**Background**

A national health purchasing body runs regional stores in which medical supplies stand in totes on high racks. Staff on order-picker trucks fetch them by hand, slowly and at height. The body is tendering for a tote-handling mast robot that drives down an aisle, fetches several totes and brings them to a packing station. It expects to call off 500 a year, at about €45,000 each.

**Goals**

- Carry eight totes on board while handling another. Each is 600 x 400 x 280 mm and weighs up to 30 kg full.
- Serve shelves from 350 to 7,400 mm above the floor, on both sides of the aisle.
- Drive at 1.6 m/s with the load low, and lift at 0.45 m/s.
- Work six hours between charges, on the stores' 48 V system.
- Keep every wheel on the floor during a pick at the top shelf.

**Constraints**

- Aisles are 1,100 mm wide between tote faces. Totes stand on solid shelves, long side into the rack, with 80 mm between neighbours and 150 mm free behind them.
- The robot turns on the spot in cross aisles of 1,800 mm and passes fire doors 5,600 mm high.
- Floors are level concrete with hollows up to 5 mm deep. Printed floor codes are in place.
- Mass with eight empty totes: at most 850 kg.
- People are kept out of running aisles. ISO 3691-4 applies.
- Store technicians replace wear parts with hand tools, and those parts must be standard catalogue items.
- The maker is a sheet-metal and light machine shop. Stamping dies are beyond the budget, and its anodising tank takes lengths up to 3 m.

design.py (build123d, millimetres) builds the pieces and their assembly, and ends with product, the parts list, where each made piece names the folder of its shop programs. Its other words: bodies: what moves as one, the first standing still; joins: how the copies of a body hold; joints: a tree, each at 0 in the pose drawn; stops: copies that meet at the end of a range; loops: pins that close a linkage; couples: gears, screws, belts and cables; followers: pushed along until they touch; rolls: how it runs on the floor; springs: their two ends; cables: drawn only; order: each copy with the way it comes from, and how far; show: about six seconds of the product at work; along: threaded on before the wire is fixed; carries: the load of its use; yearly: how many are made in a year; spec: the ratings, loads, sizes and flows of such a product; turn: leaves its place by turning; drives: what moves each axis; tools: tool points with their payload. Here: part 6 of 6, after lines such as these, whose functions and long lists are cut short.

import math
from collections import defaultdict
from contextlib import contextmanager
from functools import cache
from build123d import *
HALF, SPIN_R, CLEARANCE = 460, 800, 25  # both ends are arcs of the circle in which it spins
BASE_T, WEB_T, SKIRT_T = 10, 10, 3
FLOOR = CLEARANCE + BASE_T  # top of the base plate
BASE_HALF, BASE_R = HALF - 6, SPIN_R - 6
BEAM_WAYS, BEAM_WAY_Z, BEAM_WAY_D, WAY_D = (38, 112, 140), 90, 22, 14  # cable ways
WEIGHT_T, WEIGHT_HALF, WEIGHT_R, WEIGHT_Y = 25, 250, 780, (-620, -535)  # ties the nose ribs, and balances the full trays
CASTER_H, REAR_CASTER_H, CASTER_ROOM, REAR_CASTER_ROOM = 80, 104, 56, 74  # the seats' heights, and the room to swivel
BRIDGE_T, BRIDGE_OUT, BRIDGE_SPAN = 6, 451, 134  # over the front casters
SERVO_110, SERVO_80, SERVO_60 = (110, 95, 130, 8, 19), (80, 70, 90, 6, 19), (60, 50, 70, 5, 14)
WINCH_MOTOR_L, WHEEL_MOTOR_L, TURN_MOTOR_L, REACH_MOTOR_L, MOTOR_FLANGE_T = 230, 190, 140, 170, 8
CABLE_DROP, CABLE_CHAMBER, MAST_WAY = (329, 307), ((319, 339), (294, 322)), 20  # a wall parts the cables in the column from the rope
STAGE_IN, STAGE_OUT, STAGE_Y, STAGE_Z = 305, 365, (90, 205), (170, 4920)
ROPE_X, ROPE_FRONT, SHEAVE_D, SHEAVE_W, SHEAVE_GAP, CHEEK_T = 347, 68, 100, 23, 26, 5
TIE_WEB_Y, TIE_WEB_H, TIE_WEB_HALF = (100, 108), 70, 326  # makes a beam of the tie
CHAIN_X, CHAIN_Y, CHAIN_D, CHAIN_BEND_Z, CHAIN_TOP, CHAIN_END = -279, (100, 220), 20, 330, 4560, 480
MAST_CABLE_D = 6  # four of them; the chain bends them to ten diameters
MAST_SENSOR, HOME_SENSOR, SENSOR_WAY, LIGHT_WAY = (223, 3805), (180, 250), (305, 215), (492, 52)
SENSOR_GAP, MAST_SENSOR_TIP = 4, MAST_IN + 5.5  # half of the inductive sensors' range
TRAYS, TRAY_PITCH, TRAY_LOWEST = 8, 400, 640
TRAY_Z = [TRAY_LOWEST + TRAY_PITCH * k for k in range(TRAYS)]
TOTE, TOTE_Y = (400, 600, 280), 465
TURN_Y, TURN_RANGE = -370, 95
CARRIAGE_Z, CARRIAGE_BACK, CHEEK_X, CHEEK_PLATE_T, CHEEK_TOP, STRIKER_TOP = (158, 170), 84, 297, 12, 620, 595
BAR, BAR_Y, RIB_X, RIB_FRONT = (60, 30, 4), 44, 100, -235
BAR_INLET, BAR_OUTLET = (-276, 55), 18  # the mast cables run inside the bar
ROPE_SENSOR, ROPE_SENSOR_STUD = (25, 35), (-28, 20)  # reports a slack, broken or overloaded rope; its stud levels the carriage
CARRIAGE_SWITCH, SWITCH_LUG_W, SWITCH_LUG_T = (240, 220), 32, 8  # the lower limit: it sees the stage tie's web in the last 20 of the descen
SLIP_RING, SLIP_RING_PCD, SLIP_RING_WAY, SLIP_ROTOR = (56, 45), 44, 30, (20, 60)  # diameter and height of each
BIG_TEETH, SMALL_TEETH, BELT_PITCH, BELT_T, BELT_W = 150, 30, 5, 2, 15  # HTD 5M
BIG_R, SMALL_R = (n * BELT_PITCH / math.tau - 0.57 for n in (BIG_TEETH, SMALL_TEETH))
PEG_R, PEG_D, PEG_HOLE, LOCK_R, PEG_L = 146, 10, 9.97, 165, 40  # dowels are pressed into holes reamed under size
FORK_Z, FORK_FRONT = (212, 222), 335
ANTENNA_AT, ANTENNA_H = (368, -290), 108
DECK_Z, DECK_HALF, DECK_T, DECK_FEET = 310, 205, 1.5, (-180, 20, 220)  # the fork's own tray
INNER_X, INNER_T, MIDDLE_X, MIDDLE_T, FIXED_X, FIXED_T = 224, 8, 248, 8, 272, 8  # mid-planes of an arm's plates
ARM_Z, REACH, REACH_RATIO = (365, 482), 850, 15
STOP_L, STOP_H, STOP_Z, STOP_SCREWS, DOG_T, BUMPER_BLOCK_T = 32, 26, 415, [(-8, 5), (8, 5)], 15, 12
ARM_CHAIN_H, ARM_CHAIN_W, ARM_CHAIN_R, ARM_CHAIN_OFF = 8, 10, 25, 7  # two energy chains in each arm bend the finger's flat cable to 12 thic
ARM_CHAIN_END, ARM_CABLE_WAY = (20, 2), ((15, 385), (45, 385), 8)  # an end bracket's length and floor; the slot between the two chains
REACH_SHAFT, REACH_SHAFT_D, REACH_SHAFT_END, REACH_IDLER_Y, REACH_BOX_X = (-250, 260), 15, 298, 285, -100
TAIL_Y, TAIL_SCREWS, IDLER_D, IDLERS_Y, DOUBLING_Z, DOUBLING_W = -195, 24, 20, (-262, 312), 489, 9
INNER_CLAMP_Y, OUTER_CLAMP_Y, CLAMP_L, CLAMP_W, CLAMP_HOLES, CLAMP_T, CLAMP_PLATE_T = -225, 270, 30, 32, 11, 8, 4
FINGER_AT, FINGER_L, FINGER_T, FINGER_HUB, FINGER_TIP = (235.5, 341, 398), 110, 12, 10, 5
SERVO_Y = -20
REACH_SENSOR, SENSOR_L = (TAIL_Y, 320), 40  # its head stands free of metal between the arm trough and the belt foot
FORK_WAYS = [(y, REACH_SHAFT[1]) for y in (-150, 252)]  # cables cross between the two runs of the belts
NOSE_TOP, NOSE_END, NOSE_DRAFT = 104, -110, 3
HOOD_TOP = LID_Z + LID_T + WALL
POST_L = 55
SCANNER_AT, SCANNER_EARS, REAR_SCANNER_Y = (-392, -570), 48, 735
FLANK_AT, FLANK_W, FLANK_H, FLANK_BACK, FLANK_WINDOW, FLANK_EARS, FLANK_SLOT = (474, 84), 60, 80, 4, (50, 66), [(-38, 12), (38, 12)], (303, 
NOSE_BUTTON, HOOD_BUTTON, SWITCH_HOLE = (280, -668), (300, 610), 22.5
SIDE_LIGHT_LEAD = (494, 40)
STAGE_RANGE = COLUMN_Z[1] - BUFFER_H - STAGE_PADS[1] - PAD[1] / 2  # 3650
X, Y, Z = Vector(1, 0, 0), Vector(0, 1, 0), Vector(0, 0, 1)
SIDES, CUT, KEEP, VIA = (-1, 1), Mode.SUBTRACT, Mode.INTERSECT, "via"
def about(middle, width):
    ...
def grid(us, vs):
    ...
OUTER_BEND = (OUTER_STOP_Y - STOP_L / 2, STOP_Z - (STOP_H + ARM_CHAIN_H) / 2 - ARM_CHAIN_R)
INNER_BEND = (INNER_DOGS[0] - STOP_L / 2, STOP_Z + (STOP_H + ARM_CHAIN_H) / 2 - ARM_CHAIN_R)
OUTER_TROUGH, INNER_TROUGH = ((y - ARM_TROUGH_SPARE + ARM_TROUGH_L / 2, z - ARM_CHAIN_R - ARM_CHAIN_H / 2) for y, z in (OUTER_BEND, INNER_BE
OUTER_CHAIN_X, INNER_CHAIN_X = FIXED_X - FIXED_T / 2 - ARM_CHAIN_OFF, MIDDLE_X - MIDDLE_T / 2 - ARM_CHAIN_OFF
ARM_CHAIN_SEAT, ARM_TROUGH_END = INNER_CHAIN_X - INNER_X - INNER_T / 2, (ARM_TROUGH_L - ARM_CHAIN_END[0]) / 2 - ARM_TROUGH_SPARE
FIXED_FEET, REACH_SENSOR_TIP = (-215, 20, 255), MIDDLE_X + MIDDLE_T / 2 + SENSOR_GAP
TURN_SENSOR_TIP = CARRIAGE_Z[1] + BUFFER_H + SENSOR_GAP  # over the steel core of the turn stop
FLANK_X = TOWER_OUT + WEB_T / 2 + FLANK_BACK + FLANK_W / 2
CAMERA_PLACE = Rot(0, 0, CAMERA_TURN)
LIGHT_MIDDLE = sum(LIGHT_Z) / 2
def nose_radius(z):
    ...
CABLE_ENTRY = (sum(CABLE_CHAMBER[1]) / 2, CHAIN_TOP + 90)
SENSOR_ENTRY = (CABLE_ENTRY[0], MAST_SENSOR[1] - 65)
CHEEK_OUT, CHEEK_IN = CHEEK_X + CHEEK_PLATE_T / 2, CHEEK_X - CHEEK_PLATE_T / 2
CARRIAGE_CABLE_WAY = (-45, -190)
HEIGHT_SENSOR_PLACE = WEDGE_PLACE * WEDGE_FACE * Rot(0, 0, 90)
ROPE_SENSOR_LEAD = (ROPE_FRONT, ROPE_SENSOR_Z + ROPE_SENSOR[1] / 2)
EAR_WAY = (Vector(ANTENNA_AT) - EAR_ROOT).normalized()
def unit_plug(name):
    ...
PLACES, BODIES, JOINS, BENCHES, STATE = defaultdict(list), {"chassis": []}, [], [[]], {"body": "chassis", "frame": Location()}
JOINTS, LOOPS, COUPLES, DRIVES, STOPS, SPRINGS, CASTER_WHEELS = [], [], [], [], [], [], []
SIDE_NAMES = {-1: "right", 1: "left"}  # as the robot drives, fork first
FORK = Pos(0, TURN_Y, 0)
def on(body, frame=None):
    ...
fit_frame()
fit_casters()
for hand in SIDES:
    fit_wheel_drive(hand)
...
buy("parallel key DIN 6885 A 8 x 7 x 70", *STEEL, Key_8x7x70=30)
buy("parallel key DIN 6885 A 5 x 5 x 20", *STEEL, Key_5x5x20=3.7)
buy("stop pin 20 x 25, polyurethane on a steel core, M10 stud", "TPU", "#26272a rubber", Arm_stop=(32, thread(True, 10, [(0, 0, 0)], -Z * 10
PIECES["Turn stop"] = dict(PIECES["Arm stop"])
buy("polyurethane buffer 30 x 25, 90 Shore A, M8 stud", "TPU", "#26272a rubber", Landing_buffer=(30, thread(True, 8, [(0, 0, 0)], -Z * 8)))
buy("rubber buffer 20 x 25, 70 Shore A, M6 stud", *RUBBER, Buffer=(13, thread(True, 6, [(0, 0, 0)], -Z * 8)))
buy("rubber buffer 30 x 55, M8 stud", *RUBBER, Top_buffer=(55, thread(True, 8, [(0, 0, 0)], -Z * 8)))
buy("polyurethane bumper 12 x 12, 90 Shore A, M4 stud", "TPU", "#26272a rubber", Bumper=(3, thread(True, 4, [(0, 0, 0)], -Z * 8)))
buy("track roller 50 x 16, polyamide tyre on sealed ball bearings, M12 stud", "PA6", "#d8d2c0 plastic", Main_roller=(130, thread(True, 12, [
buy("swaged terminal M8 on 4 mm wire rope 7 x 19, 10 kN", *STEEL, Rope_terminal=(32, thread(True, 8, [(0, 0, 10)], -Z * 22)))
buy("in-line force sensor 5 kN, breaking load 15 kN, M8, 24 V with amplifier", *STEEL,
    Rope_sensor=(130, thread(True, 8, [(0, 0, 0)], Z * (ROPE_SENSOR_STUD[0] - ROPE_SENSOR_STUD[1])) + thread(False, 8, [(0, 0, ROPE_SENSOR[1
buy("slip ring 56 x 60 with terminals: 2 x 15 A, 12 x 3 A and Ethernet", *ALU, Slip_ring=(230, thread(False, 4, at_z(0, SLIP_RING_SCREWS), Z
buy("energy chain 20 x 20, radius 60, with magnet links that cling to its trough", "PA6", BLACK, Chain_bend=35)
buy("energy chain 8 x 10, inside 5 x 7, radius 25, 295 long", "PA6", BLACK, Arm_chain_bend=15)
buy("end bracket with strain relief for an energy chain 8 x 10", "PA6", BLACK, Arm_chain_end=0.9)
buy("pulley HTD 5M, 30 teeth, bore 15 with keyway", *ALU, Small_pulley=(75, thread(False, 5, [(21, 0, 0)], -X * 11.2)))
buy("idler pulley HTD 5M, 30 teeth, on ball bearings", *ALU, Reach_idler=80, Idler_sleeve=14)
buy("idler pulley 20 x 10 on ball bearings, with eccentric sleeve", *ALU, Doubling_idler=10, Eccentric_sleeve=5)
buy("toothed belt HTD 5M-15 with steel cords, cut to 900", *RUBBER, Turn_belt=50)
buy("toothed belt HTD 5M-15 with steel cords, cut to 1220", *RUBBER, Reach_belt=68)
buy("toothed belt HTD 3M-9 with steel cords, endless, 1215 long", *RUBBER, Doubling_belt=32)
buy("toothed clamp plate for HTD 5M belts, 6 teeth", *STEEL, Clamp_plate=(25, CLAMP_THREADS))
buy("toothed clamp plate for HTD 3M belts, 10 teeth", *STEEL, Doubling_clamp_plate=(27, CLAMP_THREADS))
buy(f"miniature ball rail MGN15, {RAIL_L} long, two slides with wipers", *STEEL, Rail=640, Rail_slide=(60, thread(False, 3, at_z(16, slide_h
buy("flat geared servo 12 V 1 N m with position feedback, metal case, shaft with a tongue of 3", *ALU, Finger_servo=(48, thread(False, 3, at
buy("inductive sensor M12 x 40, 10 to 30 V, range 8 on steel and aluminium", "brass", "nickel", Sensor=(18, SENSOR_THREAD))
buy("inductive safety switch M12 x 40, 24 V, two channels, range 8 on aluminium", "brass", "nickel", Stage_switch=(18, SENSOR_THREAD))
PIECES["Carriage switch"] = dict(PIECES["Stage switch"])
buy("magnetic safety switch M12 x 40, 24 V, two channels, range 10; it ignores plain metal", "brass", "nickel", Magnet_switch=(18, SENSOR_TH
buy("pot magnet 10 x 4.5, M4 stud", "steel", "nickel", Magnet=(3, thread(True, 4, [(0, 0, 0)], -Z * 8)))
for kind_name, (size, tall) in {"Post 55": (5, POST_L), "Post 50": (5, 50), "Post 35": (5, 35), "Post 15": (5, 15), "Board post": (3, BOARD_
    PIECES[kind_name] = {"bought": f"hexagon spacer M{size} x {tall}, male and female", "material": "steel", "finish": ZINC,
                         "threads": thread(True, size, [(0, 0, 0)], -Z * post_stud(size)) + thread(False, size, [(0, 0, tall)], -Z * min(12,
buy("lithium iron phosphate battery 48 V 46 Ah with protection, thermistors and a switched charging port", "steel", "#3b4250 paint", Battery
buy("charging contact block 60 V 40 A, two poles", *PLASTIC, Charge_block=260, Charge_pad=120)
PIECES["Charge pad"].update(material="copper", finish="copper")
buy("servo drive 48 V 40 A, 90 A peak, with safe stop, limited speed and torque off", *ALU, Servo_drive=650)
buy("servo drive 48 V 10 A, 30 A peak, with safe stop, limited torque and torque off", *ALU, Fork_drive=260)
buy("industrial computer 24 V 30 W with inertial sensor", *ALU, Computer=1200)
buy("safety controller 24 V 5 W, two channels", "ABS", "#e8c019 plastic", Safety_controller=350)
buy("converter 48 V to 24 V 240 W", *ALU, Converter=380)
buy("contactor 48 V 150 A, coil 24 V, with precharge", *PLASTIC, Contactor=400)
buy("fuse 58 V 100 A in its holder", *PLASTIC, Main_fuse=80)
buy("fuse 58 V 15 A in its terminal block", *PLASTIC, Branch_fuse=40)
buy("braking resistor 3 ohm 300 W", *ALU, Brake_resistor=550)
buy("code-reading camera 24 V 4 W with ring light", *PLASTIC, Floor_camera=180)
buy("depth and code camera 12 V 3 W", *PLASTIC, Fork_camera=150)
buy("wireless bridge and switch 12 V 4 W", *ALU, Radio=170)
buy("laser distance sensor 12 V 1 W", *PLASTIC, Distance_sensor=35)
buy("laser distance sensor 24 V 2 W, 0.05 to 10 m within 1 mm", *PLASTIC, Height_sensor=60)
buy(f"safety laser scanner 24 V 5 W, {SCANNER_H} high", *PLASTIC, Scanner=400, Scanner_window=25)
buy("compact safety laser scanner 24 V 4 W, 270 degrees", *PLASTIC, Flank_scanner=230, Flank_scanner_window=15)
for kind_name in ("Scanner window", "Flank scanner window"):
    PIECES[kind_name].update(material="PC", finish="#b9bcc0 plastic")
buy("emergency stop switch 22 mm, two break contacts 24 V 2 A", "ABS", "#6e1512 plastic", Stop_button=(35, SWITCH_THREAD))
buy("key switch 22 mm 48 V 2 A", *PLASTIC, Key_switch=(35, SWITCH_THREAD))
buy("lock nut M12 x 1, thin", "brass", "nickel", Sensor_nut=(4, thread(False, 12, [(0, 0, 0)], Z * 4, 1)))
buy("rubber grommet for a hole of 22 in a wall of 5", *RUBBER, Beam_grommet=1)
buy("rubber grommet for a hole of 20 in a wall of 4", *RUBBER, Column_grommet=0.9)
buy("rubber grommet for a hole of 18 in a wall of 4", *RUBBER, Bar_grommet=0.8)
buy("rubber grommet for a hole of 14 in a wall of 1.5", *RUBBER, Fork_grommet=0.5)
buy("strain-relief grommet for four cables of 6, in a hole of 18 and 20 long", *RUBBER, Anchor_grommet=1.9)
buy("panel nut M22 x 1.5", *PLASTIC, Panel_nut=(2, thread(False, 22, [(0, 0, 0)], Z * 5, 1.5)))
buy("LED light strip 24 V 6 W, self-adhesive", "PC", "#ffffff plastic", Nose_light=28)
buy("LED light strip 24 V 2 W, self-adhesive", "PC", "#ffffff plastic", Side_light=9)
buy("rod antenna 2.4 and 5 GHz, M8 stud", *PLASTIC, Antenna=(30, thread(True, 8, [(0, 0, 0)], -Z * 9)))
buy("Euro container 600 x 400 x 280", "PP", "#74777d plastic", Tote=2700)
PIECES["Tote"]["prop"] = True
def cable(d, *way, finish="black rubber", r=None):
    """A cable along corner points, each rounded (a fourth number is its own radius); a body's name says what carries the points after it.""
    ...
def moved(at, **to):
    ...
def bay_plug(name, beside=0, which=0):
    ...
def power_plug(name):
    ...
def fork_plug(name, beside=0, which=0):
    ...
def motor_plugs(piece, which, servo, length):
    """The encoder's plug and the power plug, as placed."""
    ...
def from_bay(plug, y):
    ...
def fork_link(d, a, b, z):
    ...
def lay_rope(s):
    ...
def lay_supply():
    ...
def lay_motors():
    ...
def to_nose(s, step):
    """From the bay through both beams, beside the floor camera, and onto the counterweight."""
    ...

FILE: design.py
def lay_sensors():
    safety, way, low = lambda beside: bay_plug("Safety controller", beside), BEAM_WAYS[0], OVER_WEIGHT
    over_caster, button = CASTER_H + BRIDGE_T + 3, Vector(*NOSE_BUTTON, NOSE_TOP - 33)
    cable(4.5, *from_bay(safety(2), 300), *to_nose(-1, -3), (-170, SCANNER_AT[1], low), (-262, SCANNER_AT[1], low), (-295, SCANNER_AT[1], over_caster),
          (*SCANNER_AT, over_caster), (*SCANNER_AT, NOSE_TOP), r=14)
    cable(4, *from_bay(safety(6), 300), *to_nose(1, 3), (170, button.Y, low), (220, button.Y, low), moved(button, x=250), button - X * 10)
    cable(4, *from_bay(power_plug("nose light"), 300), *to_nose(1, -3), (0, -680, low), (0, -740, LIGHT_MIDDLE), (0, -nose_radius(LIGHT_MIDDLE), LIGHT_MIDDLE))
    camera = (Pos(0, 7, FLOOR + POST_L - 4) * CAMERA_PLACE * Pos(unit_plug("Floor camera"))).position
    cable(5, *from_bay(bay_plug("Computer", 5), 280), (-way, 280, BEAM_WAY_Z + 3), (-way, 80, BEAM_WAY_Z + 3), moved(camera, y=60), camera, r=15)
    cable(4.5, *from_bay(safety(10), 300), (245, 300, 55), (245, 703, 55), (60, 703, 55), (0, REAR_SCANNER_Y, 55), (0, REAR_SCANNER_Y, FLOOR + POST_L))
    for s, plug, light in zip(SIDES, (safety(14), power_plug("key")), ("right light", "left light")):
        button = Vector(s * HOOD_BUTTON[0], HOOD_BUTTON[1], HOOD_TOP - 38)
        cable(4, *from_bay(plug, 290), (s * 235, 310, 380), (s * 235, button.Y, 380), moved(button, z=380), button)
        cable(4, *from_bay(power_plug(light), 270), (s * 262, 270, 120), (s * 262, 300, LIGHT_WAY[1]), (s * 262, *LIGHT_WAY), (s * 410, *LIGHT_WAY), (s * 438, *SIDE_LIGHT_LEAD),
              (s * (BASE_HALF + SKIRT_T), *SIDE_LIGHT_LEAD))
    beside_light = LIGHT_WAY[0] - 4.5, LIGHT_WAY[1]
    cable(4, *from_bay(safety(11), 280), (256, 280, 120), (256, 305, LIGHT_WAY[1]), (256, *beside_light), (FLANK_X, *beside_light), (FLANK_X, beside_light[0], FLANK_AT[1]))
    cable(4, *from_bay(safety(12), SENSOR_WAY[0]), (240, *SENSOR_WAY), (425, *SENSOR_WAY), (425, *HOME_SENSOR), (STAGE_OUT + SENSOR_GAP + SENSOR_L, *HOME_SENSOR))
    tail, entry = MAST_SENSOR_TIP - SENSOR_L, SENSOR_ENTRY
    cable(4, *from_bay(safety(8), CABLE_DROP[1]), (240, CABLE_DROP[1], 280), (*CABLE_DROP, 280), (CABLE_DROP[0], *entry), (tail - 15, *entry),
          (tail - 15, MAST_SENSOR[0], entry[1]), (tail - 15, *MAST_SENSOR), (tail, *MAST_SENSOR))

def lay_mast_cables():
    (moving, fixed), x, (drop_x, drop_y), (entry_y, entry_z) = CHAIN_Y, CHAIN_X, CABLE_DROP, CABLE_ENTRY
    cable(CHAIN_D, (x, fixed, CHAIN_TOP), "chain loop", (x, fixed, CHAIN_BEND_Z), finish=BLACK)  # the energy chain's two runs
    cable(CHAIN_D, "carriage", (x, moving, CHAIN_END), "chain loop", (x, moving, CHAIN_BEND_Z), finish=BLACK)
    r, (way_x, way_y), level, under, over = (fixed - moving) / 2, CARRIAGE_CABLE_WAY, CARRIAGE_Z[1] + BAR[1] / 2, CARRIAGE_Z[0] - 33, CHAIN_END + 70
    way = [(-235, drop_y, 260), (-drop_x, drop_y, 260), (-drop_x, drop_y, CHAIN_TOP - 200), (-drop_x - 4, entry_y, CHAIN_TOP), (-drop_x - 4, entry_y, entry_z), (x, entry_y, entry_z), (x, fixed, entry_z), (x, fixed, CHAIN_TOP),
           "chain loop", (x, fixed, CHAIN_BEND_Z - r, r), (x, moving, CHAIN_BEND_Z - r, r), "carriage", (x, moving, CHAIN_END), (x, moving, over), (x, BAR_INLET[1], over), (*BAR_INLET, level - 4),
           (way_x, BAR_INLET[1], level), (way_x, way_y, level), (way_x, way_y, under), (0, TURN_Y, under), (0, TURN_Y, CARRIAGE_Z[1])]
    sources = bay_plug("Branch fuse", 2, 1), power_plug("fork"), bay_plug("Safety controller", 4), bay_plug("Computer", -5)
    loads = fork_plug("Fork drive", 10), fork_plug("supply"), fork_plug("Fork drive", 6, 1), fork_plug("Radio", -10)
    for (a, b), source, load in zip(grid(SIDES, SIDES), sources, loads):
        lay = Vector(a, b, a * b) * MAST_CABLE_D / 2  # the four lie in a square, whichever way they run
        beside = lambda at: at if isinstance(at, str) else (*(Vector(at[:3]) + lay), *at[3:])
        *run, end = map(beside, way)
        cable(MAST_CABLE_D, *from_bay(source, drop_y + lay.Y), *run, moved(end, z=CARRIAGE_Z[1]), r=3 * MAST_CABLE_D)
        with on("fork", FORK):
            fork_link(MAST_CABLE_D, moved(lay, z=CARRIAGE_Z[1] + SLIP_ROTOR[1]), load, DECK_Z - 8)
    # the carriage's sensors join the control cable on the slip ring's terminals
    edge, top = BAR_Y - BAR[0] / 2 - 4, CARRIAGE_Z[1] + BAR[1] + 4
    to_ring = lambda x: [(x, edge, top), (x, -135, top - 20), (x, -135, under), (11, TURN_Y + x - 20, under), (11, TURN_Y + x - 20, CARRIAGE_Z[1])]
    for s in SIDES:
        inside = s * (CHEEK_IN - 3)
        cable(3, "carriage", (s * (ROPE_X - ROPE_SENSOR[0] / 2), *ROPE_SENSOR_LEAD), (inside - s, *ROPE_SENSOR_LEAD), (inside, ROPE_FRONT + 2, top), (inside, edge, top), *to_ring(20 + 3 * s), r=9)
    plug = (HEIGHT_SENSOR_PLACE * Pos(unit_plug("Height sensor") - Z * 4)).position
    cable(3, "carriage", plug, moved(plug, x=20, y=-135), *to_ring(20)[2:], r=9)
    tail = Vector(CARRIAGE_SWITCH[0], TIE_WEB_Y[0] - SENSOR_GAP - SENSOR_L, CARRIAGE_SWITCH[1])
    cable(3, "carriage", tail, tail - Y * 12, (tail.X - 20, BAR_Y, top), (RIB_X - 15, edge + 4, top), *to_ring(26), r=9)  # down onto the bar, outside the fork's sweep


def lay_fork():
    high, deck = DECK_Z - 16, FORK_Z[1]
    fork_link(6, fork_plug("Fork drive", 0), fork_plug("Fork drive", 0, 1), high)
    fork_link(6, fork_plug("Fork drive", 10, 1), fork_plug("supply"), high)
    fork_link(4, fork_plug("Fork drive", 3, 1), fork_plug("stop"), high)
    for name, unit, beside in (("radio", "Radio", 0), ("camera", "Fork camera", -4), ("distance", "Distance sensor", 0)):
        fork_link(4, fork_plug(name), fork_plug(unit, beside), high)
    fork_link(5, fork_plug("Fork camera", 4), fork_plug("Radio", -5), high + 6)
    fork_link(4, fork_plug("turn sensor"), Vector(0, PEG_R, TURN_SENSOR_TIP + SENSOR_L), high - 20)
    for which, (piece, length, out) in enumerate((("Turn motor", TURN_MOTOR_L, Y), ("Reach motor", REACH_MOTOR_L, X))):
        for d, plug, beside in zip((6, 7), motor_plugs(piece, 0, SERVO_60, length), (-5, -12)):
            plug, drive = plug - Y * TURN_Y, fork_plug("Fork drive", beside, which)
            cable(d, plug, plug + out * 8 * d, moved(drive, x=-60, y=drive.Y - 50, z=high), moved(drive, z=high), drive)
    (y, z), plug = FORK_WAYS[0], fork_plug("reach sensor")
    tail = REACH_SENSOR_TIP + SENSOR_L
    cable(4, (tail, *REACH_SENSOR), (tail + 20, *REACH_SENSOR), (tail + 20, y, z + 3), (190, y, z + 3), (190, -60, high), moved(plug, z=high), plug)
    for s in SIDES:
        side, plug, root = SIDE_NAMES[s], fork_plug("Radio", 8 + 4 * s), Vector(*ANTENNA_AT, deck + 5)
        flip = lambda v: (s * v.X, v.Y, v.Z)
        cable(3, flip(root - EAR_WAY * 9), flip(root - EAR_WAY * 80), (s * 305, y, z - 2), (s * 180, y, z - 2), (s * 180, y, high + 9), moved(plug, z=high + 9), plug)
        x, top, lean = s * MIDDLE_X, REACH_SHAFT[1] + SMALL_R + BELT_T / 2, s * (IDLER_D + BELT_T) / 2
        cable(1, f"{side} middle arm", (x, TAIL_Y, top), "reach shaft", (x, REACH_SHAFT[0], top), finish="steel")
        for idler, way in zip(IDLERS_Y, SIDES):
            end = idler + way * abs(lean)
            cable(1, "arms", (x - lean, INNER_CLAMP_Y, DOUBLING_Z), f"{side} middle arm", (x - lean, end, DOUBLING_Z), (x + lean, end, DOUBLING_Z), "fork", (x + lean, OUTER_CLAMP_Y, DOUBLING_Z),
                  finish="steel", r=abs(lean))
        lay_finger_cable(s)


def lay_finger_cable(s):
    """A flat cable 2 x 6: through the outer chain, a slot in the middle plate and the inner chain. Between the chains it is taped to the plates."""
    side, r, bracket, (way_y, way_z) = SIDE_NAMES[s], ARM_CHAIN_R, ARM_CHAIN_END[0], FORK_WAYS[1]
    middle, runs = f"{side} middle arm", []
    for chain, x, (y, z), (trough, _), carrier, mover in ((f"{side} outer chain", s * OUTER_CHAIN_X, OUTER_BEND, OUTER_TROUGH, "fork", middle),
                                                          (f"{side} inner chain", s * INNER_CHAIN_X, INNER_BEND, INNER_TROUGH, middle, "arms")):
        fixed_end = trough + ARM_TROUGH_END
        cable(ARM_CHAIN_H, carrier, (x, fixed_end - bracket / 2, z - r), chain, (x, y, z - r), finish=BLACK)  # the energy chain's two runs
        cable(ARM_CHAIN_H, mover, (x, y + (STOP_L - bracket) / 2, z + r), chain, (x, y, z + r), finish=BLACK)
        runs.append([carrier, (x, fixed_end + bracket, z - r), chain, (x, y - r, z - r, r), (x, y - r, z + r, r), mover, (x, y + 2 * bracket, z + r)])
    (outer, inner), plug, servo, slot_y = runs, fork_plug(f"{side} finger"), FINGER_AT[1] + SERVO_Y - 20, ARM_CABLE_WAY[1][0]
    on_fixed, on_middle, on_inner = s * (FIXED_X - FIXED_T / 2 - 1.2), s * (MIDDLE_X + MIDDLE_T / 2 + 1.2), s * (INNER_X + INNER_T / 2 + 1.2)
    (outer_low, outer_high), (inner_low, inner_high) = about(OUTER_BEND[1], 2 * r), about(INNER_BEND[1], 2 * r)
    cable(2, "fork", plug, moved(plug, z=way_z + 20), (s * 170, way_y, way_z), (on_fixed, way_y, way_z), (on_fixed, way_y, outer_low), (on_fixed, outer[1][1] + 30, outer_low), *outer,
          (on_middle, outer[-1][1] + 30, outer_high), (on_middle, slot_y - 40, inner_low), (on_middle, slot_y, inner_low), (s * INNER_CHAIN_X, slot_y, inner_low), *inner,
          (on_inner, inner[-1][1] + 30, inner_high), (on_inner, servo, inner_high), (s * FINGER_AT[0], servo, FINGER_AT[2] + 10))


# Rails: 48 V, 100 A from the battery through the main fuse; the contactor passes it to the three servo drives, and through branch fuse 2 (15 A) to the two fork drives.
# 24 V, 10 A from the converter (behind branch fuse 1) through the power board and its key switch; it stays on at a stop.
# The fork board makes 12 V, 1.5 A and 3.3 V for radio, camera, sensors and its controller. A second converter on it gives the finger servos 12 V, 3 A (both stalled take 2.6), behind two relays in series, one on each stop channel.
# Four mast cables run through the chain to the slip ring, and from its rotor on: 48 V from branch fuse 2 to fork drive 1; 24 V from the power board's fork outlet (3 A) to the fork board;
# the control cable (two stop channels, CAN, the carriage's sensors) from the safety controller to fork drive 2, and on to the fork board; Ethernet from the computer to the radio and its switch.
# Wheel and winch motors, their brakes and encoders: servo drives 1, 2 and 3, by a power cable and an encoder and brake cable each. Braking resistor: servo drive 3.
# Turn and reach motors, their brakes and encoders: fork drives 1 and 2. Finger servos and their feedback, turn, reach and distance sensors, camera supply and radio supply: fork board.
# Stop buttons, three scanners, stage switch, carriage switch, magnet switch, height sensor and both rope sensors: safety controller.
# It stops in category 1: the drives ramp down, then torque, contactor and the fingers' relays go off and the brakes fall in.
# A slack, broken or overloaded rope stops the winch, and so do the magnet switch at the top and the carriage switch at the bottom, under which it only creeps onto its buffers; the height sensor levels the fork, whatever the ropes stretch.
# The wheels are held to 1.8 m/s and 1 m/s2 with the fork under 1500, to 1 m/s and 0.5 m/s2 above that, and to 0.2 m/s once the stage has left its seat.
# Floor camera: computer. Lights and key switch: power board. Antennas and fork camera: radio.
OVER_WEIGHT = FLOOR + WEIGHT_T + 4
CABLES, RED = [], "#b3201a rubber"
FORK_BODIES = ["fork", "arms", "reach shaft", *(f"{side} {part}" for side in SIDE_NAMES.values() for part in ("middle arm", "outer chain", "inner chain"))]
for hand in SIDES:
    lay_rope(hand)
lay_supply()
lay_motors()
lay_sensors()
lay_mast_cables()
with on("fork", FORK):
    lay_fork()

STOPS += [{"joint": "lift", "at": 0, "between": ["Stop lug-1", "Landing buffer-3"]},
          {"joint": "stage", "at": 0, "between": ["Stage tie-1", "Landing buffer-1"]}, {"joint": "stage", "at": STAGE_RANGE, "between": ["Guide pad-2", "Buffer-1"]},
          {"joint": "turn", "at": TURN_RANGE, "between": ["Dowel 10x40-2", "Turn stop-1"]}, {"joint": "turn", "at": -TURN_RANGE, "between": ["Dowel 10x40-1", "Turn stop-1"]},
          {"joint": "reach", "at": 0, "between": ["Stop dog-2", "Bumper-4"]}, {"joint": "reach", "at": REACH, "between": ["Stop dog-1", "Bumper-3"]}]

product = {
    "name": "Telescopic-mast tote-handling robot",
    "yearly": 500,
    "pieces": PIECES,
    "bodies": BODIES,
    "joins": JOINS,
    "joints": JOINTS,
    "stops": STOPS,
    "loops": LOOPS,
    "couples": COUPLES,
    "followers": [{"joint": "stage", "between": ["Top buffer-1", "Striker-1"], "toward": -1}],
    "springs": SPRINGS,
    "drives": DRIVES,
    "tools": [{"on": "Pusher-1", "at": [0, TURN_Y + 35, DECK_Z + TOTE[2] / 2], "payload_kg": 30}],
    "rolls": {"along": [0, -1, 0], "wheels": [["right wheel", "Tyre-1"], ["left wheel", "Tyre-2"], *CASTER_WHEELS]},
    "carries": [{"on": [f"Tray-{k + 1}"], "newtons": 300} for k in range(TRAYS)],
    "cables": CABLES,
    "order": BENCHES[0],
    "show": [
        {"move": {"roll": 600}, "seconds": 0.8},
        {"move": {"lift": 6000, "turn": 90}, "seconds": 1.5},
        {"move": {"reach": REACH}, "seconds": 0.5},
        {"move": {"reach": 0}, "seconds": 0.5},
        {"move": {"lift": TRAY_Z[-1] - DECK_Z + DECK_RISE, "turn": 0}, "seconds": 1.1},
        {"move": {"reach": PICK}, "seconds": 0.6},
        {"move": {"left finger": 90, "right finger": 90}, "seconds": 0.4},
        {"move": {"top tote.turn": TOTE_TILT}, "seconds": 0.1},
        {"move": {"reach": 0, "top tote.slide": PICK - 6}, "seconds": 1},
        {"move": {"top tote.turn": 0}, "seconds": 0.1},
    ],
    # It stands on a slope of 10 degrees with the mast down, and of 7 with a full tote at the top; it works on level floors, where people are kept out.
    "spec": {"grams": 754000, "size": [2 * HALF, 2 * SPIN_R, None], "volts": 48, "run_hours": 6},
}
